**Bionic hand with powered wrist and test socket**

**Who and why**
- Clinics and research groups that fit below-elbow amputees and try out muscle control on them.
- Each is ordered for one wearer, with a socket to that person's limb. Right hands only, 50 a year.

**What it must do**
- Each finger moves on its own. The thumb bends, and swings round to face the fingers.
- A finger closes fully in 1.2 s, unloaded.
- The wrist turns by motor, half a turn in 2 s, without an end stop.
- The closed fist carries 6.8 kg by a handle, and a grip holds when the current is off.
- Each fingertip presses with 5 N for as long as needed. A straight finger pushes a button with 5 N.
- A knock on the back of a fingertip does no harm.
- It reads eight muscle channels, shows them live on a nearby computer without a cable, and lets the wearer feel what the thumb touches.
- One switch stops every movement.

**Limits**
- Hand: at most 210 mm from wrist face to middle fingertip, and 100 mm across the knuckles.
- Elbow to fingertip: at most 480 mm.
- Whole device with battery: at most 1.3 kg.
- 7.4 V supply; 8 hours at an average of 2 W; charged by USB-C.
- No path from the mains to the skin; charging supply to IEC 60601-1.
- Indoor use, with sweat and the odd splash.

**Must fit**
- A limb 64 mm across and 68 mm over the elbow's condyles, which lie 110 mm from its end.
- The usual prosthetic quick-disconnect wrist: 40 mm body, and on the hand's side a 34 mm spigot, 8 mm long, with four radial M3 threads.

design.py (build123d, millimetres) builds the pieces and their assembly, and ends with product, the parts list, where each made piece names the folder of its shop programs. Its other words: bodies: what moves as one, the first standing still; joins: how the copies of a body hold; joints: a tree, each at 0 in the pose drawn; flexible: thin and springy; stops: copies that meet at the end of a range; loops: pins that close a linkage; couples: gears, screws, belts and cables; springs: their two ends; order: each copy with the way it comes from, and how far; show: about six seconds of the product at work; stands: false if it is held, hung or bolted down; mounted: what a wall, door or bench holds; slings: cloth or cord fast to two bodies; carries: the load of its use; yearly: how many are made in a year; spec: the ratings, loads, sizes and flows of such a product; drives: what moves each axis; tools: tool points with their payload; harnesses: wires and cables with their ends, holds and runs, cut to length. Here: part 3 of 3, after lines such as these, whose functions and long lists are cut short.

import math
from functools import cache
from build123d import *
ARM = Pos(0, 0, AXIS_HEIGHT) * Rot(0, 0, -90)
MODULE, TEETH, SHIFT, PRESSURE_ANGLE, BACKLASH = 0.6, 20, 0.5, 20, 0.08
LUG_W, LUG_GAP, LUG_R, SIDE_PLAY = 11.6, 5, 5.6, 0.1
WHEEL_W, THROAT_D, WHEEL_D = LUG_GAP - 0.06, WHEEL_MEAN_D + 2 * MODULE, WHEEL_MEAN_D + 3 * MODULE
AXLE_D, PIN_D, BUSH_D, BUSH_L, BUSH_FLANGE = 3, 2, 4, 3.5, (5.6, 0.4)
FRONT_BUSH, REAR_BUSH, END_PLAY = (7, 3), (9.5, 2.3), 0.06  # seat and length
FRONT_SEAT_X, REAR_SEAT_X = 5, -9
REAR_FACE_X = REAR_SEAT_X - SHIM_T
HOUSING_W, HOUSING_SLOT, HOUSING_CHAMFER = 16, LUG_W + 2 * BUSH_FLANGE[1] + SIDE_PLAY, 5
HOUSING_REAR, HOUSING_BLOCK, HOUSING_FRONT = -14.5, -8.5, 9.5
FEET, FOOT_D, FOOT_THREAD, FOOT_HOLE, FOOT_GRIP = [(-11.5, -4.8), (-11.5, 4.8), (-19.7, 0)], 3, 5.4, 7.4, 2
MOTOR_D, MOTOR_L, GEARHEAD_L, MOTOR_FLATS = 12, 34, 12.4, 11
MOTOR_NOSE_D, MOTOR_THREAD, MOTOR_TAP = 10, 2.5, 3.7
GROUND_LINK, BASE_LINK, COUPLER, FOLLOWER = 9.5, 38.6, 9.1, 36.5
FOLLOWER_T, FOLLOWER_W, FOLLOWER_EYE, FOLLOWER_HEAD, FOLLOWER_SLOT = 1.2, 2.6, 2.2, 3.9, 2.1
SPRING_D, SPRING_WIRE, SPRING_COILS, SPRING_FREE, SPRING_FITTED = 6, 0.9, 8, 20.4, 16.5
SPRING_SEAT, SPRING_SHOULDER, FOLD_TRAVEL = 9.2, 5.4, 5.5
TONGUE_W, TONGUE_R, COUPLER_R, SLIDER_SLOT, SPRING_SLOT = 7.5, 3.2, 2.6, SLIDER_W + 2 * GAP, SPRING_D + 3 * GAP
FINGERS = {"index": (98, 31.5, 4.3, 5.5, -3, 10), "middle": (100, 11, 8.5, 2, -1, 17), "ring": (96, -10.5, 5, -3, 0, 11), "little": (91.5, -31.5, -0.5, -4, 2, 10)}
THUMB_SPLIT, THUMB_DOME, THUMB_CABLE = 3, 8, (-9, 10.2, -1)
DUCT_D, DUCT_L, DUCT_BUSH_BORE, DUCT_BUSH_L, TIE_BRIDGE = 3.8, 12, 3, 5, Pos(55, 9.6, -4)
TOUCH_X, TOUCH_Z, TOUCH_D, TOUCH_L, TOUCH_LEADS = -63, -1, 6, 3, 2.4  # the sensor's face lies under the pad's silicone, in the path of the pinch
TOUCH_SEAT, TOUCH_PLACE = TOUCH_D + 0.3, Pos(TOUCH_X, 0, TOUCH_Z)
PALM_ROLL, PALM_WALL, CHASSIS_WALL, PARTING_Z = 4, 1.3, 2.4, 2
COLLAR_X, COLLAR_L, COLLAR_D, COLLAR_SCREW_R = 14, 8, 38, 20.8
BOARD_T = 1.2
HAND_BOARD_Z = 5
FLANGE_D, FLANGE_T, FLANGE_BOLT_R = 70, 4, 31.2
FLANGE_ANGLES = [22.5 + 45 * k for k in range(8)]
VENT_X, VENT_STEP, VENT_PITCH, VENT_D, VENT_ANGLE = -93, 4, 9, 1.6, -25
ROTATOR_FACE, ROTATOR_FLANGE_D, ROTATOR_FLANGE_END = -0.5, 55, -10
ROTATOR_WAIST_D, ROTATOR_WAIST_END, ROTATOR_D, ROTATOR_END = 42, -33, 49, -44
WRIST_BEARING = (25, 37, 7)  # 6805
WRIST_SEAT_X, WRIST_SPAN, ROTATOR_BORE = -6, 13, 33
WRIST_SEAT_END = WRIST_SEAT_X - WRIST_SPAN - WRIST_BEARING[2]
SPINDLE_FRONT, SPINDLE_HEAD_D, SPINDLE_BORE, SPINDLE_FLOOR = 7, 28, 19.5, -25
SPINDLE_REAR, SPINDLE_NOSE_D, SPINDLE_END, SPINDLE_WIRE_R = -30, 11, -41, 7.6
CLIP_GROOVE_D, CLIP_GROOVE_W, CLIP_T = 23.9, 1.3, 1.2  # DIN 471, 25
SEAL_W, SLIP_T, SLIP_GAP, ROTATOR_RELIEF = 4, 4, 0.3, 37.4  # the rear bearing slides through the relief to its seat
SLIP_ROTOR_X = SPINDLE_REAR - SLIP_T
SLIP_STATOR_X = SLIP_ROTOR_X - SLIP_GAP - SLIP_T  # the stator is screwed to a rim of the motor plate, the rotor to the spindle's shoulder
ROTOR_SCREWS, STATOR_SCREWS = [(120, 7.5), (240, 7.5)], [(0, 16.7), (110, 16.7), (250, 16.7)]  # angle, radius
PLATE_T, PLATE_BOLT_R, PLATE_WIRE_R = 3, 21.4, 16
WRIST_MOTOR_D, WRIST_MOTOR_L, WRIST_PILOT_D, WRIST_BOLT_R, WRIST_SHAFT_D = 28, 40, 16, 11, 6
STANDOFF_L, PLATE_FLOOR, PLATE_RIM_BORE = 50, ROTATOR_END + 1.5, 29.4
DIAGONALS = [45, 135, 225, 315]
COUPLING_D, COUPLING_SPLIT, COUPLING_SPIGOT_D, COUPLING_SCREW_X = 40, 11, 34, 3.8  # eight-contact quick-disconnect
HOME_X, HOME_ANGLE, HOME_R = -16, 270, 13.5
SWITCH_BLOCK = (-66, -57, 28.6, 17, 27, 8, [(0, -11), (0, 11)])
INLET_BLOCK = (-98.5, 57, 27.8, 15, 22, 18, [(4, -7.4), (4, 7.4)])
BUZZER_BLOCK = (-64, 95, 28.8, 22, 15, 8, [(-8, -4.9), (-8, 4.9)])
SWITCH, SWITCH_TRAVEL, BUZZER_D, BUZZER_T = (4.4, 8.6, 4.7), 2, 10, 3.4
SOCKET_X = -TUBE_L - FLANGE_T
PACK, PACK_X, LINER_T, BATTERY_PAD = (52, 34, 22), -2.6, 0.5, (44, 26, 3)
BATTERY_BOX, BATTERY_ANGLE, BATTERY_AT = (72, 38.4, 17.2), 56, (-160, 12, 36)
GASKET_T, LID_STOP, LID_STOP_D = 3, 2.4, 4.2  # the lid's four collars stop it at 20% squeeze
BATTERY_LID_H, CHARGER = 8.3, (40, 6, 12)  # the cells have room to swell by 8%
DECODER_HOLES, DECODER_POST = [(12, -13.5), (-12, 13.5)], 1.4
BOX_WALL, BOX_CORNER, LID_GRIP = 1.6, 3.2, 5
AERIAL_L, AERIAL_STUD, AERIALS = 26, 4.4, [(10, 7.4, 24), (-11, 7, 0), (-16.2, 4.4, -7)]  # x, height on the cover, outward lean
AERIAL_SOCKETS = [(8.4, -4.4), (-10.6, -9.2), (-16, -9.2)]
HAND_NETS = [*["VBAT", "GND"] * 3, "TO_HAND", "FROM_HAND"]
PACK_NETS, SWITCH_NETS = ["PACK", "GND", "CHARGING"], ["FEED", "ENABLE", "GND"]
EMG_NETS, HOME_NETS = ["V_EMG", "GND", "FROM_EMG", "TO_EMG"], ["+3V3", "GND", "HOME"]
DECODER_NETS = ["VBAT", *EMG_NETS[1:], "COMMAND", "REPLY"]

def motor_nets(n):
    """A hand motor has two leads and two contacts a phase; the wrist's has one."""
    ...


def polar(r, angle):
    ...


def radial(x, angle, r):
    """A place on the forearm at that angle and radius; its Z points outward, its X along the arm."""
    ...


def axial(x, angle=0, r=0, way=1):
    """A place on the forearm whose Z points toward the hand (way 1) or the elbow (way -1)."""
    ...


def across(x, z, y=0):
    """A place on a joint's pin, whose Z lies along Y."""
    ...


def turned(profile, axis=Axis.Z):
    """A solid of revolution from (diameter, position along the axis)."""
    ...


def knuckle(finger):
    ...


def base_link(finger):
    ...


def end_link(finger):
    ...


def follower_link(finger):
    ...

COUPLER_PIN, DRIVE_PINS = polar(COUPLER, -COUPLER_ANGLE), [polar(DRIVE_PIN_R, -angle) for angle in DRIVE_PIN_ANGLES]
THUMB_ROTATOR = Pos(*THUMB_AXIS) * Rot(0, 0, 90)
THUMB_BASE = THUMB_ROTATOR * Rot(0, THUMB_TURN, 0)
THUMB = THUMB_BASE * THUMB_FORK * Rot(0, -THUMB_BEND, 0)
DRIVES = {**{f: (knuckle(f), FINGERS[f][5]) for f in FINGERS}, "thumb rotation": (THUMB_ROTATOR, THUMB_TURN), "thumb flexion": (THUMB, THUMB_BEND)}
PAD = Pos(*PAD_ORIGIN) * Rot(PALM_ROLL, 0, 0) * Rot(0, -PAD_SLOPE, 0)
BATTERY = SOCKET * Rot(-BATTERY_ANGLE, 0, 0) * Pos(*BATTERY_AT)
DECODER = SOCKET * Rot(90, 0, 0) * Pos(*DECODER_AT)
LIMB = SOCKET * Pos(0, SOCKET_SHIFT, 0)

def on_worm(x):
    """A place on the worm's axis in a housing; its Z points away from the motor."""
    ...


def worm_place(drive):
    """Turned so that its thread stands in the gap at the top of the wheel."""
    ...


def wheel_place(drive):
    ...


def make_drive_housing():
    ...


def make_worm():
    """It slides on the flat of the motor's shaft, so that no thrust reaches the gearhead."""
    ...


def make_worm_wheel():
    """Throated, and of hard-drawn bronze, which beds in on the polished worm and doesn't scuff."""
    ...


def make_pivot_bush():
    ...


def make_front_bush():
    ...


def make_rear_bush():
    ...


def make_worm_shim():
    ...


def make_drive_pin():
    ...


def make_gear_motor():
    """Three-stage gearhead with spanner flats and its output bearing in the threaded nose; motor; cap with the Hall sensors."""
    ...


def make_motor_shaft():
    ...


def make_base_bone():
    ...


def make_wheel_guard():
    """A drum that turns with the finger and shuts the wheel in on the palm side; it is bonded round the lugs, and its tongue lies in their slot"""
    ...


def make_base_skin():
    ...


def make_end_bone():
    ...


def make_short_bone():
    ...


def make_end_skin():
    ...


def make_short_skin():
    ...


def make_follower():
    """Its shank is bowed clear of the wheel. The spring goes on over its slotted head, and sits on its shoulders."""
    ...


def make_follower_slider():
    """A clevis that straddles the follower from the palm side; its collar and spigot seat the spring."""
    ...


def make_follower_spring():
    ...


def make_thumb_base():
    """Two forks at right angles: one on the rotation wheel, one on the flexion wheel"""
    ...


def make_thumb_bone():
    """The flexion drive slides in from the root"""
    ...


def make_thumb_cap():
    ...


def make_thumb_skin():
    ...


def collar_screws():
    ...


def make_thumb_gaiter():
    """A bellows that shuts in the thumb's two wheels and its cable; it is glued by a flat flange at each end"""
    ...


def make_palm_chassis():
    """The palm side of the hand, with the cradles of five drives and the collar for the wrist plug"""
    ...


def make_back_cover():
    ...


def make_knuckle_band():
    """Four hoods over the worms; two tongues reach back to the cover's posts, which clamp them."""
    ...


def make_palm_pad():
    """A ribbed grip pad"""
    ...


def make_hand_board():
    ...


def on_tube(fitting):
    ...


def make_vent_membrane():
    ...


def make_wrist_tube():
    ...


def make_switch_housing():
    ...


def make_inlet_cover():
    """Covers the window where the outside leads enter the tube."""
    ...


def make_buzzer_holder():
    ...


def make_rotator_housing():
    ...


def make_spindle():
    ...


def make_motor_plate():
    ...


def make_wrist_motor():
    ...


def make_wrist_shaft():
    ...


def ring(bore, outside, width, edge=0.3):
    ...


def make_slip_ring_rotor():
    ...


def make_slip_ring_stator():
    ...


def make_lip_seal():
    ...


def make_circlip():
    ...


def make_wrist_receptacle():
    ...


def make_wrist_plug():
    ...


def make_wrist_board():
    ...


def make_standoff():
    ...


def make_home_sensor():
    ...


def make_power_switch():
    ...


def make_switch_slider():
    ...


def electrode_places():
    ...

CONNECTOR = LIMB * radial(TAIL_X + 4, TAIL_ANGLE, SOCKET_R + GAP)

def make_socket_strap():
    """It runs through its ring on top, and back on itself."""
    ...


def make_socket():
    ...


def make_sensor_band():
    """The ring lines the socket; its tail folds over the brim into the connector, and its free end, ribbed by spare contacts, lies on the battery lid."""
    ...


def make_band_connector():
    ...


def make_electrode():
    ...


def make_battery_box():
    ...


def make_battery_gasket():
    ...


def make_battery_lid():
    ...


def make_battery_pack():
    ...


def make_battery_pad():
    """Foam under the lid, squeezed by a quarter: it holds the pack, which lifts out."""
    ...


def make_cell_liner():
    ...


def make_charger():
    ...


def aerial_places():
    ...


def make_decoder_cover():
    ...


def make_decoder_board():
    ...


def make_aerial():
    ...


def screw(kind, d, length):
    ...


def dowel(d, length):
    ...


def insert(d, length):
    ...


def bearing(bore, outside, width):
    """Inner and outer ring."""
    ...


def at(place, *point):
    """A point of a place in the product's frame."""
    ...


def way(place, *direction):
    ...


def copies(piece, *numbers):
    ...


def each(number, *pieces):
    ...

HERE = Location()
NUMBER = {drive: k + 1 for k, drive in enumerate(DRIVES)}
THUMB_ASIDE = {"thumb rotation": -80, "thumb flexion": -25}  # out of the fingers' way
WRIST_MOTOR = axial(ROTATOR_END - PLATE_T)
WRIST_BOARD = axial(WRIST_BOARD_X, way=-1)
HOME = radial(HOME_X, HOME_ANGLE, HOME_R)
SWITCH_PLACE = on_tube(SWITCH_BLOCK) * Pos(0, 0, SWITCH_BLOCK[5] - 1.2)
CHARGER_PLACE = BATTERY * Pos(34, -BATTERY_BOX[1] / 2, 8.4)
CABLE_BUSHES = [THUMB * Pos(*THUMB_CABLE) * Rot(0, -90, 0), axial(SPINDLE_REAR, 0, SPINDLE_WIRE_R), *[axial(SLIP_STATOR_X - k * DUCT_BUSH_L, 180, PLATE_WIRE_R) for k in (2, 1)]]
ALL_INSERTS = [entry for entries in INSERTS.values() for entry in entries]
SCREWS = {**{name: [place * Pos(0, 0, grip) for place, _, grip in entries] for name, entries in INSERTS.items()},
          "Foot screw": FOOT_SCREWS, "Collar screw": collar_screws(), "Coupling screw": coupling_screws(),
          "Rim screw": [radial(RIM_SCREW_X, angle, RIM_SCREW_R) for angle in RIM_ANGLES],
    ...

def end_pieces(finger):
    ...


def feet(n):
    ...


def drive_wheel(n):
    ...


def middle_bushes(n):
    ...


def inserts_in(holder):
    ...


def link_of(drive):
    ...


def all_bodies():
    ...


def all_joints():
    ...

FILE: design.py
def all_joins():
    joins = []
    for drive, n in NUMBER.items():
        joins += [[c, f"Drive housing-{n}", "press"] for c in each(n, "Knuckle pin", "Front bush") + ["Cap pin-1" if n == 6 else f"Ground pin-{n}"]]
        joins += [[pin, seat, "glue"] for pin in drive_wheel(n)[1:3] for seat in (f"Worm wheel-{n}", link_of(drive))]
        joins += [[bush, link_of(drive), "press"] for bush in drive_wheel(n)[3:]]
    for f in FINGERS:
        n, (bone, skin) = NUMBER[f], end_pieces(f)
        joins += [[*each(n, "Finger base skin", "Finger base bone"), "overmould"], [skin, bone, "overmould"]]
        joins += [[c, link_of(f), "glue"] for c in each(n, "Middle pin", "Wheel guard")] + [[c, bone, "press"] for c in each(n, "Coupler pin") + middle_bushes(n)]
    joins += [[f"Insert M2-{k + 1}", holder, "press"] for k, (_, holder, _) in enumerate(ALL_INSERTS)]  # all inserts are knurled, and melted in
    joins += [[c, "Socket-1", "press"] for c in copies("Flange insert", *range(1, 9))]
    joins += [[c, "Socket-1", "glue"] for c in copies("Electrode", *range(1, len(electrode_places()) + 1))]  # silver epoxy, which also bonds each to its pad on the band
    joins += [[f"Wrist bearing {side} ring-{n}", seat, how] for n in (1, 2) for side, seat, how in (("inner", "Spindle-1", "glue"), ("outer", "Rotator housing-1", "press"))]
    joins += [[c, "Decoder cover-1", "glue"] for c in copies("Aerial", 1, 2, 3)] + [["Cable bush-2", "Spindle-1", "glue"]] + [[c, "Motor plate-1", "glue"] for c in copies("Cable bush", 3, 4)]
    return joins + [[*each(1, a, b), how] for a, b, how in (
        ("Thumb skin", "Thumb bone", "overmould"), ("Touch sensor", "Thumb bone", "glue"), ("Cable bush", "Thumb bone", "glue"),
        ("Cap pin", "Thumb cap", "press"), ("Palm pad", "Palm chassis", "glue"), ("Thumb gaiter", "Palm chassis", "glue"), ("Thumb gaiter", "Thumb bone", "glue"),
        ("Thumb gaiter", "Thumb cap", "glue"), ("Lip seal", "Rotator housing", "press"), ("Circlip", "Spindle", "snap"),
        ("Home magnet", "Spindle", "glue"), ("Power switch", "Switch housing", "glue"),
        ("Vibration motor", "Wrist tube", "glue"), ("Vent membrane", "Wrist tube", "glue"), ("Band connector", "Socket", "glue"), ("Sensor band", "Socket", "glue"), ("Charger", "Battery box", "glue"), ("Battery pad", "Battery lid", "glue"),
        ("Socket strap", "Socket", "tie"))]


# Order of assembly


def put(names, place=None, direction=(0, 0, 1), travel=30):
    return {"put": [names] if isinstance(names, str) else names, **({"from": way(place, *direction), "travel": travel} if place is not None else {})}


def screw_in(name, *numbers, travel=20):
    return [put(f"{name}-{n}", SCREWS[name][n - 1], travel=travel) for n in numbers or range(1, len(SCREWS[name]) + 1)]


def set_inserts(holder):
    return [put(name, place) for name, place in inserts_in(holder)]


def drive_steps(drive):
    """Bushes and worm go in greased, with the shim that gives the end play; the motor is tightened on its flats to 1.5 N m, with thread lock."""
    n, housing = NUMBER[drive], DRIVES[drive][0]
    return [put(each(n, *pieces), housing, (-1, 0, 0), 40) for pieces in (["Front bush"], ["Worm"], ["Worm shim"], ["Rear bush"], ["Gear motor", "Motor shaft"])]


def bush_steps(bushes, link):
    """Each is pressed in up to its flange, with a spacer in the link's slot."""
    return [put(bush, link, (0, side, 0), 8) for bush, side in zip(bushes, (-1, 1))]


def wheel_steps(drive):
    """A mandrel through bushes and wheel holds them in line while the pins' bond cures."""
    link, (wheel, *rest) = wheel_place(drive), drive_wheel(NUMBER[drive])
    return [*bush_steps(rest[2:], link), put(wheel, link, (-1, 0, 0), 20), put(rest[:2], link, (0, 1, 0), 15)]


def finger_steps(f):
    n, (bone, skin), side, below = NUMBER[f], end_pieces(f), (0, 1, 0), (0, 0, -1)
    link = [put(f"Follower-{n}"), put(f"Follower spring-{n}", follower_link(f), (1, 0, 0), 35), put(f"Follower slider-{n}", follower_link(f), below, 10)]
    return [{"group": f"{f} module", "steps": [
        put(f"Drive housing-{n}"), *drive_steps(f),
        {"group": f"{f} finger", "steps": [
            put(f"Finger base bone-{n}"), put(f"Finger base skin-{n}", base_link(f)), *wheel_steps(f), put(f"Wheel guard-{n}", base_link(f), below, 20),
            {"group": f"{f} tip", "steps": [put(bone), put(skin, end_link(f), (1, 0, 0), 50), *bush_steps(middle_bushes(n), end_link(f)),
                                            {"group": f"{f} link", "steps": link}, put(f"@{f} link", end_link(f), below), put(f"Coupler pin-{n}", knuckle(f), side)]},
            put(f"@{f} tip", base_link(f), (1, 0, -0.3), 50), put(f"Middle pin-{n}", knuckle(f), side)]},
        put(f"@{f} finger", knuckle(f), (0, 0, -1)), put(each(n, "Knuckle pin", "Ground pin"), knuckle(f), side)]},
        put(f"@{f} module", knuckle(f), travel=40), *screw_in("Foot screw", *feet(n))]


def all_steps():
    fore, aft, side = (1, 0, 0), (-1, 0, 0), (0, 1, 0)
    rotation = [put("Drive housing-5"), *drive_steps("thumb rotation"), {"group": "thumb base", "steps": [put("Thumb base-1"), *wheel_steps("thumb rotation"), *wheel_steps("thumb flexion")]},
                put("@thumb base", THUMB_ROTATOR, (0, 0, -1)), put(each(5, "Knuckle pin", "Ground pin"), THUMB_ROTATOR, side)]
    thumb = [{"group": "thumb rotator", "steps": rotation}, put("@thumb rotator", THUMB_ROTATOR, fore, 80), *screw_in("Foot screw", *feet(5), travel=10),
             {"group": "thumb flexor", "steps": [put("Drive housing-6"), *drive_steps("thumb flexion")]},
             put("@thumb flexor", THUMB), put("Knuckle pin-6", THUMB, side),
             # The sensor's own leads are threaded down the bone and out of the duct, and it is potted, before the tip is moulded over it
             {"group": "thumb shell", "steps": [put("Thumb bone-1"), put("Touch sensor-1", THUMB, (0, 0, -1)), put("Thumb skin-1", THUMB, aft), put("Cable bush-1", THUMB, fore, 20)]},
             put("@thumb shell", THUMB, aft, 50), *screw_in("Foot screw", *feet(6)), put("Thumb cap-1", THUMB, fore, 12), put("Cap pin-1", THUMB, side)]
    hand = [put("Palm chassis-1"), *set_inserts("Palm chassis-1"), put("Palm pad-1", PAD, (0, 0, -1)), *thumb,
            put("Hand board-1", HERE), *screw_in("Board screw", 1, 2, 3, 4), *[step for f in FINGERS for step in finger_steps(f)], put("Knuckle band-1", Rot(PALM_ROLL, 0, 0))]
    rotator = [put("Rotator housing-1"), put(each(1, "Wrist bearing inner ring", "Wrist bearing outer ring"), HERE, fore), put(each(2, "Wrist bearing inner ring", "Wrist bearing outer ring"), HERE, aft),
               put("Lip seal-1", HERE, fore), {"group": "spindle", "steps": [put("Spindle-1"), put("Home magnet-1", HOME), put("Cable bush-2", HERE, aft)]}, put("@spindle", HERE, fore, 50), put("Circlip-1", HERE, aft),
               put("Slip ring rotor-1", HERE, aft), *screw_in("Rotor screw"), put("Home sensor-1", HOME),
               put(each(1, "Wrist receptacle", "Wrist plug"), HERE, fore), *screw_in("Coupling screw"),
               {"group": "wrist drive", "steps": [put("Motor plate-1"), put("Cable bush-4", HERE, fore), put("Cable bush-3", HERE, aft), put(each(1, "Wrist motor", "Wrist motor shaft"), HERE, aft), *screw_in("Motor screw"),
                                                  put("Slip ring stator-1", HERE, fore), *screw_in("Stator screw")]},
               put("@wrist drive", HERE, aft), put(copies("Standoff", 1, 2, 3, 4), HERE, aft), put("Wrist board-1", HERE, aft), *screw_in("Standoff screw")]
    wrist = [put("Wrist tube-1"), *set_inserts("Wrist tube-1"), put("Vent membrane-1", radial(VENT_X, VENT_ANGLE, 0)), {"group": "rotator", "steps": rotator}, put("@rotator", HERE, fore, 120), *screw_in("Rim screw"),
             put("Vibration motor-1", on_tube(BUZZER_BLOCK)), put("Vibrator holder-1", on_tube(BUZZER_BLOCK)), *screw_in("Block screw", 5, 6)]
    electrodes = [{"put": copies("Electrode", n), "path": [way(place, 0, 0, 12), way(HERE, -70, 0, 0)]} for n, place in enumerate(electrode_places(), 1)]
    return [put("Socket-1"), *set_inserts("Socket-1"), put(copies("Flange insert", *range(1, 9)), HERE, fore),
            {"group": "battery box", "steps": [put("Battery box-1"), *set_inserts("Battery box-1"), put("Charger-1", BATTERY, (0, -1, 0))]}, put("@battery box", BATTERY), *screw_in("Box screw"),
            put("Cell liner-1", BATTERY), put("Battery pack-1", BATTERY), put("Battery gasket-1", BATTERY),
            {"group": "battery lid", "steps": [put("Battery lid-1"), put("Battery pad-1", BATTERY, (0, 0, -1))]}, put("@battery lid", BATTERY), *screw_in("Lid screw", 1, 2, 3, 4),
            put("Decoder board-1", DECODER), *screw_in("Board screw", 5, 6),
            {"group": "decoder cover", "steps": [put("Decoder cover-1"), *[put(f"Aerial-{k + 1}", DECODER * place) for k, place in enumerate(aerial_places())]]},
            put("@decoder cover", DECODER), *screw_in("Lid screw", 5, 6, 7, 8), put("Band connector-1", CONNECTOR), put("Sensor band-1", HERE, aft, 90), *electrodes,
            {"group": "wrist", "steps": wrist}, put("@wrist", HERE, fore), *screw_in("Flange screw"), put("Inlet cover-1", on_tube(INLET_BLOCK)), *screw_in("Block screw", 3, 4),
            {"group": "switch", "steps": [put("Switch housing-1"), put(each(1, "Power switch", "Switch slider"), SWITCH_PLACE, (0, 0, -1))]}, put("@switch", SWITCH_PLACE), *screw_in("Block screw", 1, 2),
            {"group": "hand", "steps": hand}, put("@hand", HERE, fore), *screw_in("Collar screw", 2, 3),
            {"group": "cover", "steps": [put("Back cover-1"), *set_inserts("Back cover-1")]}, put("@cover", HERE, travel=40), *screw_in("Collar screw", 1, 4), *screw_in("Cover screw"),
            put("Thumb gaiter-1", THUMB_BASE, fore, 70),  # stretched over the thumb from its tip
            {**put("Socket strap-1"), "in_place": "threaded"}]




def wire_end(on, place, point, out, row=(0, 1, 0), pitch=0.8, by="lead", **words):
    return {"on": on, "by": by, "at": at(place, *point), "out": way(place, *out), "row": way(place, *row), "pitch": pitch, **words}


def plug(board, number, **words):
    return {"board": f"{board} board-1", "ref": f"J{number}", **words}


def hold(by, on, place, point, along, **words):
    return {"by": by, "on": on, "at": at(place, *point), "along": way(place, *along), **words}


def led(place, *points):
    return [at(place, *point) for point in points]


def round_arm(*points):
    return [at(radial(*point)) for point in points]


def harness(name, after, a, b, run, wires, holds=None, **words):
    """Wires (net, size and colour, amps) that run pin to pin from end a to end b."""
    return {"name": name, "after": after, "ends": {"a": a, "b": b}, "holds": holds or {}, "runs": [{"via": ["a", *run, "b"], **words}],
            "wires": [[net, f"a.{pin}", f"b.{pin}", *rest] for pin, (net, *rest) in enumerate(wires, 1)]}


def motor_wires(n, phase, hall, amps):
    """amps: the motor's lasting current, which the leads of a phase share."""
    nets, phases, colours = motor_nets(n), {"U": "brown", "V": "orange", "W": "yellow"}, iter(["black", "red", "green", "blue", "white"])
    return [(net, f"{phase} {phases[net[0]]}", amps / nets.count(net)) if net[0] in phases else (net, f"{hall} {next(colours)}", 0.01) for net in nets]


def bus_wires(nets, supply, signal, amps, colours=("white", "yellow", "green", "blue")):
    rails, colours = {**dict.fromkeys(("PACK", "VBAT", "V_EMG", "VBAT>V_DECODER", "+3V3"), "red"), "GND": "black"}, iter(colours)
    return [(net, f"{supply} {rails[net]}", amps) if net in rails else (net, f"{signal} {next(colours)}", 0.01) for net in nets]


def motor_harness(drive, after, run):
    n = NUMBER[drive]
    cap, wires = DRIVES[drive][0] * on_worm(HOUSING_REAR - MOTOR_L), motor_wires(n, "AWG30 flex", "AWG32 flex", 1)
    leads = wire_end(f"Gear motor-{n}", cap, (0, 0, 0), (0, 0, -1), pins={str(k + 1): at(cap, *polar(1.3, 360 * k / len(wires)), 0) for k in range(len(wires))})
    return harness(f"{drive.capitalize()} motor", after, leads, plug("Hand", n, keyed="numbered sleeve, and cut to reach its own socket"), run, wires)


HAND_BUS = bus_wires(HAND_NETS, "AWG26 PTFE", "AWG28 PTFE", 2)

def hand_harnesses():
    ways = {"index": [26, *led(HERE, (46, 26, 16), (42.5, 22, 17.5))], "middle": [20, *led(HERE, (46.5, 7, 19.5))], "ring": [20, *led(HERE, (44, -10, 19.5))],
            "little": [30, *led(HERE, (42, -27, 10), (38, -22, 14.5), (37, -17.5, 17))]}
    fingers = [motor_harness(f, f"Foot screw-{feet(NUMBER[f])[-1]}", run) for f, run in ways.items()]
    rotation = motor_harness("thumb rotation", "Board screw-4", [58, *led(HERE, (40, -26, -2), (34, -25, 4), (32.6, -19, 11.5), (32, -11, 18), (34.5, -2, 19))])
    x, y, z = THUMB_CABLE
    # The sensor's leads lie in the bone first; the motor's are drawn through beside them as the bone goes on, and all get their housing last
    flexion = motor_harness("thumb flexion", "Touch sensor-1", [])
    flexion["ends"]["a"].update(after="@thumb shell")
    flexion["ends"]["b"].update(after="Board screw-4", fitted_in_place=True)
    flexion["ends"]["touch"] = wire_end("Touch sensor-1", THUMB * TOUCH_PLACE, (TOUCH_D / 2, 0, TOUCH_LEADS), (1, 0, 0))
    flexion["holds"] = {"fork": {"at": at(THUMB, -43, 0, 1.4), "along": way(THUMB, 1, 0, 0)},
                        "bush": {"by": "Cable bush-1", "at": at(THUMB, x - DUCT_BUSH_L / 2, y, z), "along": way(THUMB, 1, 0, 0), "after": "@thumb shell"},
                        "tie": {"tie": "Palm chassis-1", "at": at(TIE_BRIDGE, -2.2, 0, 0), "along": way(TIE_BRIDGE, 0, -1, 0), "after": "@thumb shell"}}
    flexion["runs"] = [["touch", 18, "fork"], ["a", 18, *led(THUMB, (-52, 0, 6)), "fork", 34, *led(THUMB, (-29, 4.2, -0.4), (-22, 8.6, z)), "bush"],
                       {"via": ["bush", 70, *led(THUMB, (4, 13.5, -1.5)), *led(HERE, (50, 32, -24)), "tie"], "cover": "braid"},
                       ["tie", 104, *led(HERE, (55, 2, -2), (62, 5, -1), (63, 25, -1), (56, 30, 2), (48, 29, 7), (46.5, 20, 9.5), (45, 12, 14), (40, 12, 19), (37.6, 15.5, 18.5)), "b"]]
    flexion["wires"] += [["+3V3", "touch.1", "b.12", "AWG32 flex violet", 0.01], ["TOUCH", "touch.2", "b.13", "AWG32 flex grey", 0.01]]
    supply = harness("Hand supply", "Collar screw-3", wire_end("Wrist plug-1", HERE, (COLLAR_X - 1, 0, 7), (1, 0, 0), pitch=1), plug("Hand", 7),
                     [28, *led(HERE, (21, 0, 9), (23.6, 0, 14), (25.5, 0, 19.5))], HAND_BUS)
    return [*fingers, rotation, flexion, supply]


def wrist_harnesses():
    fore, aft, up = (1, 0, 0), (-1, 0, 0), (0, 0, 1)
    motor_end, buzzer, inlet = ROTATOR_END - PLATE_T - WRIST_MOTOR_L, on_tube(BUZZER_BLOCK), on_tube(INLET_BLOCK)
    coil = round_arm(*[(-20 + 2.5 * k, 30 + 90 * k, 7) for k in range(7)])  # slack to solder the receptacle before it goes on
    return [harness("Spindle", "Rotor screw-2", wire_end("Slip ring rotor-1", HERE, (SPINDLE_REAR, 0, SPINDLE_WIRE_R), fore, pitch=0.4),
                    wire_end("Wrist receptacle-1", HERE, (SPINDLE_FRONT - 6, 0, 0), aft, pitch=1.2, by="solder"), [90, *coil], HAND_BUS),
            harness("Slip ring", "Standoff screw-4", wire_end("Slip ring stator-1", HERE, (SLIP_STATOR_X, 0, -PLATE_WIRE_R), aft, pitch=0.4), plug("Wrist", 2, fitted_in_place=True),
                    [7.6, "bush", 30, "tape", 55, *led(HERE, (-96, 1, -22), (-108, 3, -23), (-113, 3, -19.5))], HAND_BUS,
                    {"bush": {"by": "Cable bush-3", "at": at(CABLE_BUSHES[2], 0, 0, DUCT_BUSH_L / 2), "along": way(HERE, *aft)}, "tape": hold("tape", "Wrist motor-1", HERE, (-74, 0, -15.6), aft)}),
            harness("Wrist motor", "Standoff screw-4", wire_end("Wrist motor-1", HERE, (motor_end, -5, 0), aft, up), plug("Wrist", 3),
                    [50, *led(HERE, (-92, -12, 0), (-96, -22, 0), (-108, -22.6, 0), (-113, -19, 0))], motor_wires(7, "AWG26 PTFE", "AWG30 PTFE", 0.9)),
            harness("Home sensor", "Standoff screw-4", wire_end("Home sensor-1", HOME, (-3, 0, 10), aft), plug("Wrist", 4),
                    [62, *round_arm((-32, HOME_ANGLE, 25.5), (-48, HOME_ANGLE, 25.5)), "tape", 55, *led(HERE, (-96, -21, -9), (-106, -19, -11), (-110, -12, -15))],
                    bus_wires(HOME_NETS, "AWG32 PTFE", "AWG32 PTFE", 0.01), {"tape": hold("tape", "Wrist motor-1", radial(-74, 250, 14.8), (0, 0, 0), aft)}),
            harness("Power switch", "@rotator", wire_end("Power switch-1", SWITCH_PLACE, (0, 0, -SWITCH[2]), (0, 0, -1), pitch=2, by="solder"),
                    plug("Wrist", 5),
                    [120, *round_arm((-64, -62, 21), (-55, -62, 17.5), (-52, -45, 16), (-53, -20, 18), (-62, 5, 20), (-84, -12, 22), (-98, -16, 22.6), (-108, -17, 21))], bus_wires(SWITCH_NETS, "AWG30 PTFE", "AWG30 PTFE", 0.01)),
            harness("Vibration motor", "Vibration motor-1", wire_end("Vibration motor-1", buzzer, (3.5 - BUZZER_D / 2, 0, 1.7), aft, pitch=1),
                    plug("Wrist", 8),
                    [100, *led(buzzer, (-12, 0, 3), (-22, -1, 10), (-33, -3, 10)), *led(inlet, (-3.5, 14, 5), (-3.5, 6, 4), (-2.6, 2.6, -2)), *led(HERE, (-108, 21, 5), (-111, 18, -4))],
                    [("+3V3", "AWG28 PTFE red", 0.08), ("BUZZ", "AWG28 PTFE orange", 0.08)])]


def socket_harnesses():
    inward, up, pads, inlet = (0, 1, 0), (0, 0, 1), -BATTERY_BOX[1] / 2, on_tube(INLET_BLOCK)
    pack = harness("Pack lead", "Cell liner-1", wire_end("Battery pack-1", BATTERY, (PACK_X + PACK[0] / 2, 8, 8), (1, 0, 0), inward, 1.2),
                   wire_end("Charger-1", BATTERY, (26.7, pads, 9.5), inward, (1, 0, 0), 2.5, "Nano-Fit 2x2"), [56, *led(BATTERY, (29, 9, 13), (28.5, 6, 21), (28.5, -4, 21.5), (27, 0, 14), (26.7, -6, 9.5))],
                   [("PLUS", "AWG24 PTFE red", 3.6)] * 2 + [("MINUS", "AWG24 PTFE black", 3.6)] * 2)
    battery = harness("Battery", "Box screw-2", wire_end("Charger-1", BATTERY, (26.5, pads, 3.8), inward, (1, 0, 0), 1.8), plug("Wrist", 1, fitted_in_place=True),
                      [24, *led(BATTERY, (29.5, -9, 4.6)), "floor", 80, *led(HERE, (-127.5, 14, 6), (-126, 8, -10), (-125, 17, -14), (-123, 17, -3))], bus_wires(PACK_NETS, "AWG20 PTFE", "AWG22 PTFE", 7.2),
                      {"floor": hold("glue", "Socket-1", BATTERY, (32, -2, -2), (0, 0, -1))})
    decoder = harness("Decoder", "Board screw-6", plug("Decoder", 1), plug("Wrist", 7, fitted_in_place=True),
                      [25, *led(DECODER, (34, 0, 4.5)), "wall", 80, *led(HERE, (-126, -16, -16), (-126, -12, -2), (-124, -3, 6), (-116, 0, -4))],
                      bus_wires(["VBAT>V_DECODER", *DECODER_NETS[1:]], "AWG28 flex", "AWG30 flex", 0.1), {"wall": hold("glue", "Socket-1", LIMB * radial(-124, -90, 33), (0, 0, 0), (0, 0, -1))}, cover="sleeve")
    # The red lead's jacket ends under the inlet cover, and its cores go on into the tube
    cores = bus_wires(EMG_NETS, "AWG28 flex", "AWG28 flex", 0.02)
    emg = harness("EMG lead", "Sensor band-1", {"by": "strip", "at": at(inlet, -4.5, -1.5, 9.5), "along": way(inlet, 1, 0.4, -0.3)}, plug("Wrist", 6),
                  [48, *led(inlet, (0, -1, 5), (-3, -2, -2)), *led(HERE, (-109, 15, 13), (-115, 9, 14))], cores)
    emg["ends"]["head"] = wire_end("Band connector-1", CONNECTOR, (-1, 7.5, 2.8), inward, (1, 0, 0), 1)
    emg["runs"].insert(0, {"via": ["head", 57.5, *round_arm((-123, 10, 39.5), (-120, 32, 39.5), (-114, 48, 39.5)), "a"], "cover": "red sleeve"})
    emg["cables"] = [{"kind": "4x0.08 red silicone cable", "d": 3.6, "from": "head", "to": "a",
                      "cores": [[net, str(pin), str(pin), size.split()[-1], amps] for pin, (net, size, amps) in enumerate(cores, 1)]}]
    # Each pigtail lies in one turn, so that it is plugged before the cover goes on; its plug sits on J2 to J4, given by place
    loops = [[(x + side * (7 - u), 3 + v, 6 + k / 3) for k in range(7) for u, v in [polar(7, 60 * k)]] for (x, _), side in zip(AERIAL_SOCKETS, (-1, 1, 1))]
    aerials = [{"name": f"Aerial {k + 1}", "after": "Board screw-6",
                "ends": {"a": wire_end(f"Aerial-{k + 1}", DECODER * place, (0, 0, -AERIAL_STUD), (0, 0, -1)),
                         "b": wire_end("Decoder board-1", DECODER, (x + 0.5, y, DECODER_POST + BOARD_T + 1.25), up, (1, 0, 0), by="U.FL", exit=way(DECODER, *inward))},
                "runs": [["a", 75, *led(DECODER, *loop), "b"]], "cables": [{"kind": "coax", "d": 0.81, "from": "a", "to": "b"}]}
               for k, (place, (x, y), loop) in enumerate(zip(aerial_places(), AERIAL_SOCKETS, loops))]
    return [pack, battery, decoder, emg, *aerials]


def made(folder, material, finish):
    return {"folder": folder, "material": material, "finish": finish}


def bought(name, material, finish, grams, *threads):
    return {"bought": name, "material": material, "finish": finish, "grams": grams, **({"threads": list(threads)} if threads else {})}


def thread(male, d, pitch, place, start, end):
    return {"male": male, "d": d, "pitch": pitch, "from": list((place * Pos(0, 0, start)).position), "to": list((place * Pos(0, 0, end)).position)}


def grip(*flexions, **others):
    return {**{f: q - FINGERS[f][5] for f, q in zip(FINGERS, flexions)}, **{f"{f} fold": 0 for f in FINGERS}, **{name.replace("_", " "): v for name, v in others.items()}}


if __name__ == "__main__":
    housing, worm, wheel, bush, motor, shaft = make_drive_housing(), make_worm(), make_worm_wheel(), make_pivot_bush(), make_gear_motor(), make_motor_shaft()
    base_bone, base_skin, long_bone, long_skin, follower = make_base_bone(), make_base_skin(), make_end_bone(), make_end_skin(), make_follower()
    front_bush, rear_bush, guard, slider, spring = make_front_bush(), make_rear_bush(), make_wheel_guard(), make_follower_slider(), make_follower_spring()
    shim, drive_pin, wrist_rings = make_worm_shim(), make_drive_pin(), bearing(*WRIST_BEARING)
    pivots = [(wheel_place(d), LUG_W) for d in DRIVES] + [(end_link(f), TONGUE_W) for f in FINGERS]
    standoff, electrode, aerial, cable_bush = make_standoff(), make_electrode(), make_aerial(), ring(DUCT_BUSH_BORE, DUCT_D, DUCT_BUSH_L, 0.15)
    screw, dowel, insert = cache(screw), cache(dowel), cache(insert)
    housings, long_fingers = [ARM * place for place, _ in DRIVES.values()], list(FINGERS)[:3]
    wrist_seats = [ARM * axial(x, way=-1) for x in (WRIST_SEAT_X, WRIST_SEAT_X - WRIST_SPAN)]
    assembly = Compound(children=[
        ARM * make_socket(),  # Socket-1
        ARM * LIMB * make_socket_strap(),  # Socket strap-1
        ARM * LIMB * make_sensor_band(),  # Sensor band-1
        ARM * CONNECTOR * make_band_connector(),  # Band connector-1
        *[ARM * place * electrode for place in electrode_places()],  # Electrode
        ARM * BATTERY * make_battery_box(),  # Battery box-1
        ARM * BATTERY * Pos(0, 0, BATTERY_BOX[2]) * make_battery_gasket(),  # Battery gasket-1
        ARM * BATTERY * Pos(0, 0, BATTERY_BOX[2] + LID_STOP) * make_battery_lid(),  # Battery lid-1
        ARM * BATTERY * Pos(PACK_X, 0, BOX_WALL) * make_cell_liner(),  # Cell liner-1
        ARM * BATTERY * Pos(PACK_X, 0, BOX_WALL + LINER_T) * make_battery_pack(),  # Battery pack-1
        ARM * BATTERY * Pos(PACK_X, 0, BATTERY_BOX[2] + LID_STOP + BATTERY_LID_H - BOX_WALL - BATTERY_PAD[2]) * make_battery_pad(),  # Battery pad-1
        ARM * CHARGER_PLACE * make_charger(),  # Charger-1
        ARM * DECODER * Pos(0, 0, DECODER_POST) * make_decoder_board(),  # Decoder board-1
        ARM * DECODER * make_decoder_cover(),  # Decoder cover-1
        *[ARM * DECODER * place * aerial for place in aerial_places()],  # Aerial
        ARM * make_wrist_tube(),  # Wrist tube-1
        ARM * make_vent_membrane(),  # Vent membrane-1
        ARM * on_tube(SWITCH_BLOCK) * make_switch_housing(),  # Switch housing-1
        ARM * SWITCH_PLACE * make_power_switch(),  # Power switch-1
        ARM * SWITCH_PLACE * Pos(0, SWITCH_TRAVEL / 2, 0) * make_switch_slider(),  # Switch slider-1
        ARM * on_tube(INLET_BLOCK) * make_inlet_cover(),  # Inlet cover-1
        ARM * on_tube(BUZZER_BLOCK) * make_buzzer_holder(),  # Vibrator holder-1
        ARM * on_tube(BUZZER_BLOCK) * Pos(3.5, 0, 0) * turned([(0, 0), (BUZZER_D, 0), (BUZZER_D, BUZZER_T), (0, BUZZER_T)]),  # Vibration motor-1
        ARM * make_rotator_housing(),  # Rotator housing-1
        ARM * make_spindle(),  # Spindle-1
        *[place * wrist_rings[0] for place in wrist_seats],  # Wrist bearing inner ring
        *[place * wrist_rings[1] for place in wrist_seats],  # Wrist bearing outer ring
        ARM * axial(ROTATOR_FACE - 0.5 - SEAL_W) * make_lip_seal(),  # Lip seal-1
        ARM * axial(WRIST_SEAT_END - CLIP_GROOVE_W) * make_circlip(),  # Circlip-1
        ARM * make_slip_ring_rotor(),  # Slip ring rotor-1
        ARM * make_slip_ring_stator(),  # Slip ring stator-1
        ARM * radial(HOME_X, HOME_ANGLE, WRIST_BEARING[0] / 2 - 1.2) * dowel(3, 1),  # Home magnet-1
        ARM * HOME * make_home_sensor(),  # Home sensor-1
        ARM * make_motor_plate(),  # Motor plate-1
        ARM * WRIST_MOTOR * make_wrist_motor(),  # Wrist motor-1
        ARM * WRIST_MOTOR * make_wrist_shaft(),  # Wrist motor shaft-1
        *[ARM * axial(ROTATOR_END - PLATE_T, angle, PLATE_BOLT_R, -1) * standoff for angle in DIAGONALS],  # Standoff
        ARM * WRIST_BOARD * make_wrist_board(),  # Wrist board-1
        ARM * make_wrist_receptacle(),  # Wrist receptacle-1
        ARM * make_wrist_plug(),  # Wrist plug-1
        ARM * make_palm_chassis(),  # Palm chassis-1
        ARM * make_back_cover(),  # Back cover-1
        ARM * make_knuckle_band(),  # Knuckle band-1
        ARM * PAD * make_palm_pad(),  # Palm pad-1
        ARM * Pos(0, 0, HAND_BOARD_Z) * make_hand_board(),  # Hand board-1
        *[place * housing for place in housings],  # Drive housing
        *[place * on_worm(HOUSING_REAR) * motor for place in housings],  # Gear motor
        *[ARM * worm_place(d) * shaft for d in DRIVES],  # Motor shaft
        *[ARM * worm_place(d) * worm for d in DRIVES],  # Worm
        *[place * on_worm(FRONT_SEAT_X) * front_bush for place in housings],  # Front bush
        *[place * on_worm(REAR_FACE_X) * shim for place in housings],  # Worm shim
        *[place * on_worm(REAR_FACE_X - REAR_BUSH[1]) * rear_bush for place in housings],  # Rear bush
        *[ARM * wheel_place(d) * across(0, 0, -WHEEL_W / 2) * wheel for d in DRIVES],  # Worm wheel
        *[ARM * wheel_place(d) * across(*pin) * drive_pin for d in DRIVES for pin in DRIVE_PINS],  # Drive pin
        *[ARM * link * Rot(turn, 0, 0) * across(0, 0, -width / 2 - BUSH_FLANGE[1]) * bush for link, width in pivots for turn in (0, 180)],  # Pivot bush
        *[place * across(0, 0, -HOUSING_W / 2) * dowel(AXLE_D, HOUSING_W) for place in housings],  # Knuckle pin
        *[place * across(GROUND_LINK, 0, -HOUSING_W / 2) * dowel(PIN_D, HOUSING_W) for place in housings[:5]],  # Ground pin
        *[ARM * base_link(f) * base_bone for f in FINGERS],  # Finger base bone
        *[ARM * base_link(f) * base_skin for f in FINGERS],  # Finger base skin
        *[ARM * end_link(f) * long_bone for f in long_fingers],  # Finger end bone
        *[ARM * end_link(f) * long_skin for f in long_fingers],  # Finger end skin
        ARM * end_link("little") * make_short_bone(),  # Short finger bone-1
        ARM * end_link("little") * make_short_skin(),  # Short finger skin-1
        *[ARM * follower_link(f) * Pos(0, FOLLOWER_T / 2, 0) * Rot(90, 0, 0) * follower for f in FINGERS],  # Follower
        *[ARM * follower_link(f) * Pos(FOLLOWER, 0, 0) * slider for f in FINGERS],  # Follower slider
        *[ARM * follower_link(f) * Pos(SPRING_SEAT, 0, 0) * Rot(0, 90, 0) * spring for f in FINGERS],  # Follower spring
        *[ARM * base_link(f) * guard for f in FINGERS],  # Wheel guard
        *[ARM * end_link(f) * across(0, 0, -6) * dowel(AXLE_D, 12) for f in FINGERS],  # Middle pin
        *[ARM * end_link(f) * across(*COUPLER_PIN, -4) * dowel(PIN_D, 8) for f in FINGERS],  # Coupler pin
        ARM * THUMB_BASE * make_thumb_base(),  # Thumb base-1
        ARM * THUMB_BASE * make_thumb_gaiter(),  # Thumb gaiter-1
        ARM * THUMB * make_thumb_bone(),  # Thumb bone-1
        ARM * THUMB * make_thumb_skin(),  # Thumb skin-1
        ARM * THUMB * TOUCH_PLACE * turned([(0, 0), (TOUCH_D, 0), (TOUCH_D, TOUCH_L), (0, TOUCH_L)]),  # Touch sensor-1
        *[ARM * place * cable_bush for place in CABLE_BUSHES],  # Cable bush
        ARM * THUMB * make_thumb_cap(),  # Thumb cap-1
        ARM * THUMB * across(GROUND_LINK, 0, -10) * dowel(PIN_D, 20),  # Cap pin-1
        *[ARM * place * insert(2, 3) for place, _, _ in ALL_INSERTS],  # Insert M2
        *[ARM * axial(SOCKET_X, angle, FLANGE_BOLT_R) * insert(2.5, 4) for angle in FLANGE_ANGLES],  # Flange insert
        *[ARM * place * screw("cap", 2, 4) for place in SCREWS["Board screw"]],  # Board screw
        *[ARM * place * screw("cap", 2, 8) for place in SCREWS["Cover screw"]],  # Cover screw
        *[ARM * place * screw("cap", 2, 6) for place in SCREWS["Block screw"]],  # Block screw
        *[ARM * place * screw("sunk", 2, 5) for place in SCREWS["Box screw"]],  # Box screw
        *[ARM * place * screw("cap", 2, 8) for place in SCREWS["Lid screw"]],  # Lid screw
        *[ARM * place * screw("button", FOOT_D, 6) for place in SCREWS["Foot screw"]],  # Foot screw
        *[ARM * place * screw("cap", 2, 8) for place in SCREWS["Rotor screw"]],  # Rotor screw
        *[ARM * place * screw("cap", 2, 12) for place in SCREWS["Stator screw"]],  # Stator screw
        *[ARM * place * screw("cap", 2.5, 6) for place in SCREWS["Rim screw"]],  # Rim screw
        *[ARM * place * screw("cap", 2.5, 8) for place in SCREWS["Flange screw"]],  # Flange screw
        *[ARM * place * screw("sunk", 2.5, 10) for place in SCREWS["Coupling screw"]],  # Coupling screw
        *[ARM * place * screw("button", 3, 8) for place in SCREWS["Collar screw"]],  # Collar screw
        *[ARM * place * screw("button", 3, 8) for place in SCREWS["Motor screw"]],  # Motor screw
        *[ARM * place * screw("button", 3, 6) for place in SCREWS["Standoff screw"]],  # Standoff screw
    ])

NYLON, SILICONE, ANODISED = ("PA12", "#1b1b1d plastic"), ("silicone", "#1c1c1c rubber"), ("aluminium 7075-T6", "#18181a anodised")
# The hand's motor, 12 x 20, gives 2.45 mN m at 1 A; its gearhead passes 73%: 3.8 W out of 7.4 W
GEAR_MOTOR = "brushless gear motor 12 mm, 7.4 V, 1 A, 80:1 planetary gearhead, 337 rpm free, 0.143 N m at 256 rpm, Hall encoder, two leads a phase"
WRIST_GEAR_MOTOR = "brushless gear motor 28 mm, 7.4 V, 0.9 A, 264:1 planetary and cycloidal gearbox with ball lock, 20 rpm, 1.7 N m, Hall encoder"
SLIP_RING, COUPLING, SLIDE_SWITCH = "pancake slip ring, 8 circuits of 3 A, bore 11, with brass M2 nuts", "prosthetic wrist quick-disconnect pair, eight contacts of 3 A", "sealed slide switch SPDT 8.6 x 4.4, 30 V 0.3 A"
product = {
    "name": "Bionic prosthetic hand with wrist rotator and test socket",
    "yearly": 50,
    "pieces": {
        **{name: made(name.lower().replace(" ", "_"), *NYLON) for name in (
            "Socket", "Battery box", "Battery lid", "Decoder cover", "Switch housing", "Inlet cover", "Palm chassis", "Knuckle band", "Thumb bone", "Thumb cap", "Wheel guard", "Follower slider")},
        "Vibrator holder": made("buzzer_holder", *NYLON), "Wrist tube": made("wrist_tube", "PA12", "#2c2e34 plastic"), "Back cover": made("back_cover", "PA12", "gloss black paint"),
        "Finger base bone": made("base_bone", *ANODISED), "Thumb base": made("thumb_base", *ANODISED),
        "Finger end bone": made("end_bone", *ANODISED), "Short finger bone": made("short_bone", *ANODISED),
        "Finger base skin": made("base_skin", *SILICONE), "Finger end skin": made("end_skin", *SILICONE), "Short finger skin": made("short_skin", *SILICONE), "Thumb skin": made("thumb_skin", *SILICONE),
        "Thumb gaiter": made("thumb_gaiter", "rubber CR", "#161616 rubber"),
        "Palm pad": made("palm_pad", "rubber NBR", "black rubber"), "Battery gasket": made("battery_gasket", "silicone", "#d8341c rubber"), "Cell liner": made("cell_liner", "PET", "white plastic"),
        "Drive housing": made("drive_housing", *ANODISED), "Rotator housing": made("rotator_housing", *ANODISED), "Spindle": made("spindle", *ANODISED), "Motor plate": made("motor_plate", *ANODISED),
        "Worm": made("worm", "case-hardening steel 16MnCr5", "polished steel"), "Worm wheel": made("worm_wheel", "phosphor bronze", "bronze"), "Drive pin": made("drive_pin", "brass C360", "brass"),
        **{f"{name} bush": made(f"{name.lower()}_bush", "phosphor bronze", "bronze") for name in ("Pivot", "Front", "Rear")},
        "Worm shim": made("worm_shim", "stainless spring steel 301", "stainless steel"), "Follower spring": made("follower_spring", "stainless spring steel 301", "stainless steel"),
        "Battery pad": made("battery_pad", "foam", "black foam"),
        "Follower": made("follower", "stainless spring steel 301", "stainless steel"), "Electrode": made("electrode", "stainless steel 316", "stainless steel"),
        **{f"{name} board": made(f"{name.lower()}_board", "FR4", "green") for name in ("Hand", "Wrist", "Decoder")},
        "Gear motor": bought(GEAR_MOTOR, "steel", "steel", 20, thread(True, MOTOR_NOSE_D, 0.5, HERE, 0, MOTOR_THREAD)), "Motor shaft": bought(GEAR_MOTOR, "steel", "steel", 0.9),
        "Wrist motor": bought(WRIST_GEAR_MOTOR, "steel", "steel", 92, *[thread(False, 3, 0.5, Pos(*polar(WRIST_BOLT_R, angle)), 0, -5) for angle in DIAGONALS]),
        "Wrist motor shaft": bought(WRIST_GEAR_MOTOR, "steel", "steel", 7),
        "Slip ring rotor": bought(SLIP_RING, "FR4", "green", 6, *[thread(False, 2, 0.4, axial(SLIP_ROTOR_X, *spot), SLIP_T, 0) for spot in ROTOR_SCREWS]),
        "Slip ring stator": bought(SLIP_RING, "FR4", "green", 7, *[thread(False, 2, 0.4, axial(SLIP_STATOR_X, *spot), 0, SLIP_T) for spot in STATOR_SCREWS]),
        "Wrist receptacle": bought(COUPLING, "aluminium", ANODISED[1], 22),
        "Wrist plug": bought(COUPLING, "aluminium", ANODISED[1], 24, *[thread(False, 3, 0.5, place, COUPLING_SPIGOT_D / 2 - COLLAR_SCREW_R, -9.3) for place in collar_screws()]),
        "Lip seal": bought("rotary shaft seal 28 x 37 x 4, NBR", "rubber NBR", "black rubber", 2),
        "Vent membrane": bought("vent membrane 15 x 32 x 0.3, expanded PTFE, with adhesive rim", "plastic", "black plastic", 0.1),
        "Circlip": bought("shaft circlip DIN 471 25 x 1.2, groove 23.9 x 1.3", "spring steel", "blackened spring steel", 1.8),
        "Home sensor": bought("Hall sensor, M4 barrel, 3.3 V, three leads", "stainless steel", "stainless steel", 1.5, thread(True, 4, 0.7, HERE, 0, 7.5)), "Home magnet": {"bought": "MAGNET 3x1"},
        "Standoff": bought("male-female hexagon standoff M3 x 50 + 8, 5.5 across flats, aluminium", "aluminium", "aluminium", 3.6, thread(True, 3, 0.5, HERE, -0.75, -8), thread(False, 3, 0.5, HERE, STANDOFF_L, STANDOFF_L - 7)),
        "Power switch": bought(SLIDE_SWITCH, "steel", "steel", 0.6), "Switch slider": bought(SLIDE_SWITCH, "acetal", "black plastic", 0.1),
        "Touch sensor": bought("resistive force sensor button 6 x 3, 0.2 to 20 N, 3.3 V, sealed, with two 300 mm leads for 150 C", "plastic", "black plastic", 0.1),
        "Cable bush": bought("neoprene cable sleeve 3 x 3.8 x 5", "rubber CR", "black rubber", 0.03),
        "Vibration motor": bought("coin vibration motor 10 x 3.4, 3 V 0.08 A, leads", "steel", "steel", 1.2),
        "Battery pack": bought("lithium polymer pack of two cells 113450, 7.4 V, 2200 mAh, 11 A, with protection board, balancer, thermistor and plug", "lithium polymer in shrink sleeve", "blue plastic", 80),
        "Socket strap": {**bought("hook-and-loop cinch strap 20 x 350 with ring", "fabric", "black fabric", 5), "flexible": True},
        "Charger": bought("USB-C charger module for two cells, 8.4 V 1 A, with protection, thermistor, lamp, pack socket, output leads and a lead that gives 5 V while it is plugged in", "aluminium", "#7f8a9a paint", 5),
        "Sensor band": {**bought("polyimide flexible EMG electrode array, eight channels and reference", "polyimide", "#b5561c plastic", 4), "flexible": True},
        "Band connector": bought("EMG amplifier head with flex connector, eight channels and driven reference, patient-protection resistors in all 17 lines, serial, 7.4 V", "plastic", "#2a2a2a plastic", 2),
        "Aerial": bought("helical stub aerial 915 MHz with U.FL pigtail", "TPE", "#4a4e54 plastic", 1),
        **{f"Wrist bearing {side} ring": {"bought": "BEARING 6805"} for side in ("inner", "outer")},
        **{name: bought(f"hardened dowel pin {d} m6 x {length}, steel, ISO 8734", "hardened steel, 60 HRC", "ground steel", grams)
           for name, d, length, grams in (("Knuckle pin", AXLE_D, HOUSING_W, 0.9), ("Ground pin", PIN_D, HOUSING_W, 0.4), ("Middle pin", AXLE_D, 12, 0.7), ("Coupler pin", PIN_D, 8, 0.2))},
        "Flange screw": {"bought": "ISO4762 M2.5x8", "finish": "stainless steel"},
        **{name: {"bought": standard} for name, standard in {
            "Cap pin": "ISO2338 2x20", "Insert M2": "INSERT M2x3", "Flange insert": "INSERT M2.5x4", "Board screw": "ISO4762 M2x4", "Cover screw": "ISO4762 M2x8", "Block screw": "ISO4762 M2x6",
            "Box screw": "ISO10642 M2x5", "Lid screw": "ISO4762 M2x8", "Foot screw": "ISO7380 M3x6", "Rim screw": "ISO4762 M2.5x6",
            "Coupling screw": "ISO10642 M2.5x10", "Collar screw": "ISO7380 M3x8", "Motor screw": "ISO7380 M3x8", "Standoff screw": "ISO7380 M3x6", "Rotor screw": "ISO4762 M2x8", "Stator screw": "ISO4762 M2x12"}.items()}},
    "bodies": all_bodies(),
    "joins": all_joins(),
    "joints": all_joints(),
    "loops": [{"between": [f"{f} follower", "hand"], "at": at(knuckle(f), GROUND_LINK, 0, 0), "axis": way(knuckle(f), 0, 1, 0)} for f in FINGERS],
    "stops": [{"joint": f"{f} fold", "at": end, "between": each(NUMBER[f], "Coupler pin", "Follower")} for f in FINGERS for end in (0, FOLD_TRAVEL)],
    "springs": [{"copy": f"Follower spring-{NUMBER[f]}", "from": [f"{f} follower", at(follower_link(f), SPRING_SEAT, 0, 0)],
                 "to": [f"{f} slider", at(follower_link(f), SPRING_SEAT + SPRING_FITTED, 0, 0)]} for f in FINGERS],
    "slings": [["Thumb gaiter-1", "hand", "thumb"]],
    "couples": [{"follows": f"{d} worm", "drive": d, "ratio": -TEETH, "between": each(n, "Worm", "Worm wheel")} for d, n in NUMBER.items()],
    "drives": [{"joint": "wrist", "by": each(1, "Wrist motor", "Wrist motor shaft"), "rated": 1.7, "peak": 2.3, "speed": 120, "brake": True},  # the brake is the gearbox's ball lock
               # 0.143 N m x 20 x 33% for the worm and its bushes is 0.95 N m at greased bronze's friction of 0.08, and 0.81 at 0.1; the speed is that of a free stroke.
               # With the bushes' drag, the lead angle of 4.6 degrees holds the grip without current from a friction of 0.042
               *[{"joint": d, "by": each(n, "Gear motor", "Motor shaft"), "rated": 0.8, "peak": 1.4, "speed": 100} for d, n in NUMBER.items()]],
    "tools": [{"on": "Palm chassis-1", "at": at(HERE, 82, 0, -22), "payload_kg": 6.8}],  # the middle of a handle in the closed fist
    # Rails. PACK: two cells in series, 7.4 V, 2.2 Ah, 11 A, through their protection to the wrist board's 8 A time-lag fuse.
    # VBAT: 7.4 V, 7.2 A with all seven drives at their rating, 10 A for half a second with a fist and the wrist at their peak. It lies behind the transistor that the power switch works;
    # the switch is the stop, and cuts every drive, as does a plug in the charger. +3V3: a 250 mA regulator on each board.
    # V_EMG and V_DECODER: VBAT through a 0.5 A fuse each, for the thin leads on the socket. The pack is charged off the arm, from an adapter to IEC 60601-1.
    # The wrist and hand boards each measure VBAT: from 7.1 V down the vibration motor warns, and from 6.6 V the hand only opens; the pack cuts out at 6.
    # Six hand motors with encoders (1 A lasting, 1.7 A for the last half second of a grip): 5 A drivers on the hand board, by the "motor" harnesses, two 1 A contacts a phase.
    # The board is fed by "Slip ring", "Spindle" and "Hand supply", three 3 A contacts a pole, against a fist's peak of 8.5 A.
    # The thumb's touch sensor shares the "Thumb flexion motor" harness.
    # Wrist motor with encoder (1.3 A peak; its ball lock needs no current), home sensor, vibration motor and power switch: the wrist board, by the harnesses of their names.
    # Electrodes: the sensor band and its amplifier, by the red "EMG lead" and "Decoder" to the decoder board, which also takes the three aerials.
    "harnesses": hand_harnesses() + wrist_harnesses() + socket_harnesses(),
    "order": all_steps(),
    "show": [{"move": grip(0, 0, 0, 0, **THUMB_ASIDE), "seconds": 0.9},
             {"move": grip(72, 80, 80, 80, wrist=90), "seconds": 1.1},
             {"move": grip(0, 80, 80, 80), "seconds": 0.9},
             {"move": grip(0, 0, 0, 0, wrist=170, thumb_rotation=-22), "seconds": 1.1},
             {"move": grip(40, 10, 5, 0, thumb_flexion=0), "seconds": 0.8},
             {"move": {**grip(wrist=0), **dict.fromkeys(DRIVES, 0)}, "seconds": 1.5}],
    "carries": [{"on": copies("Finger base bone", 1, 2, 3, 4), "newtons": 67}],
    "spec": {"grams": 1050, "volts": 7.4, "watts": 2, "run_hours": 8},
    "stands": False,
    "mounted": ["Socket-1"],
}
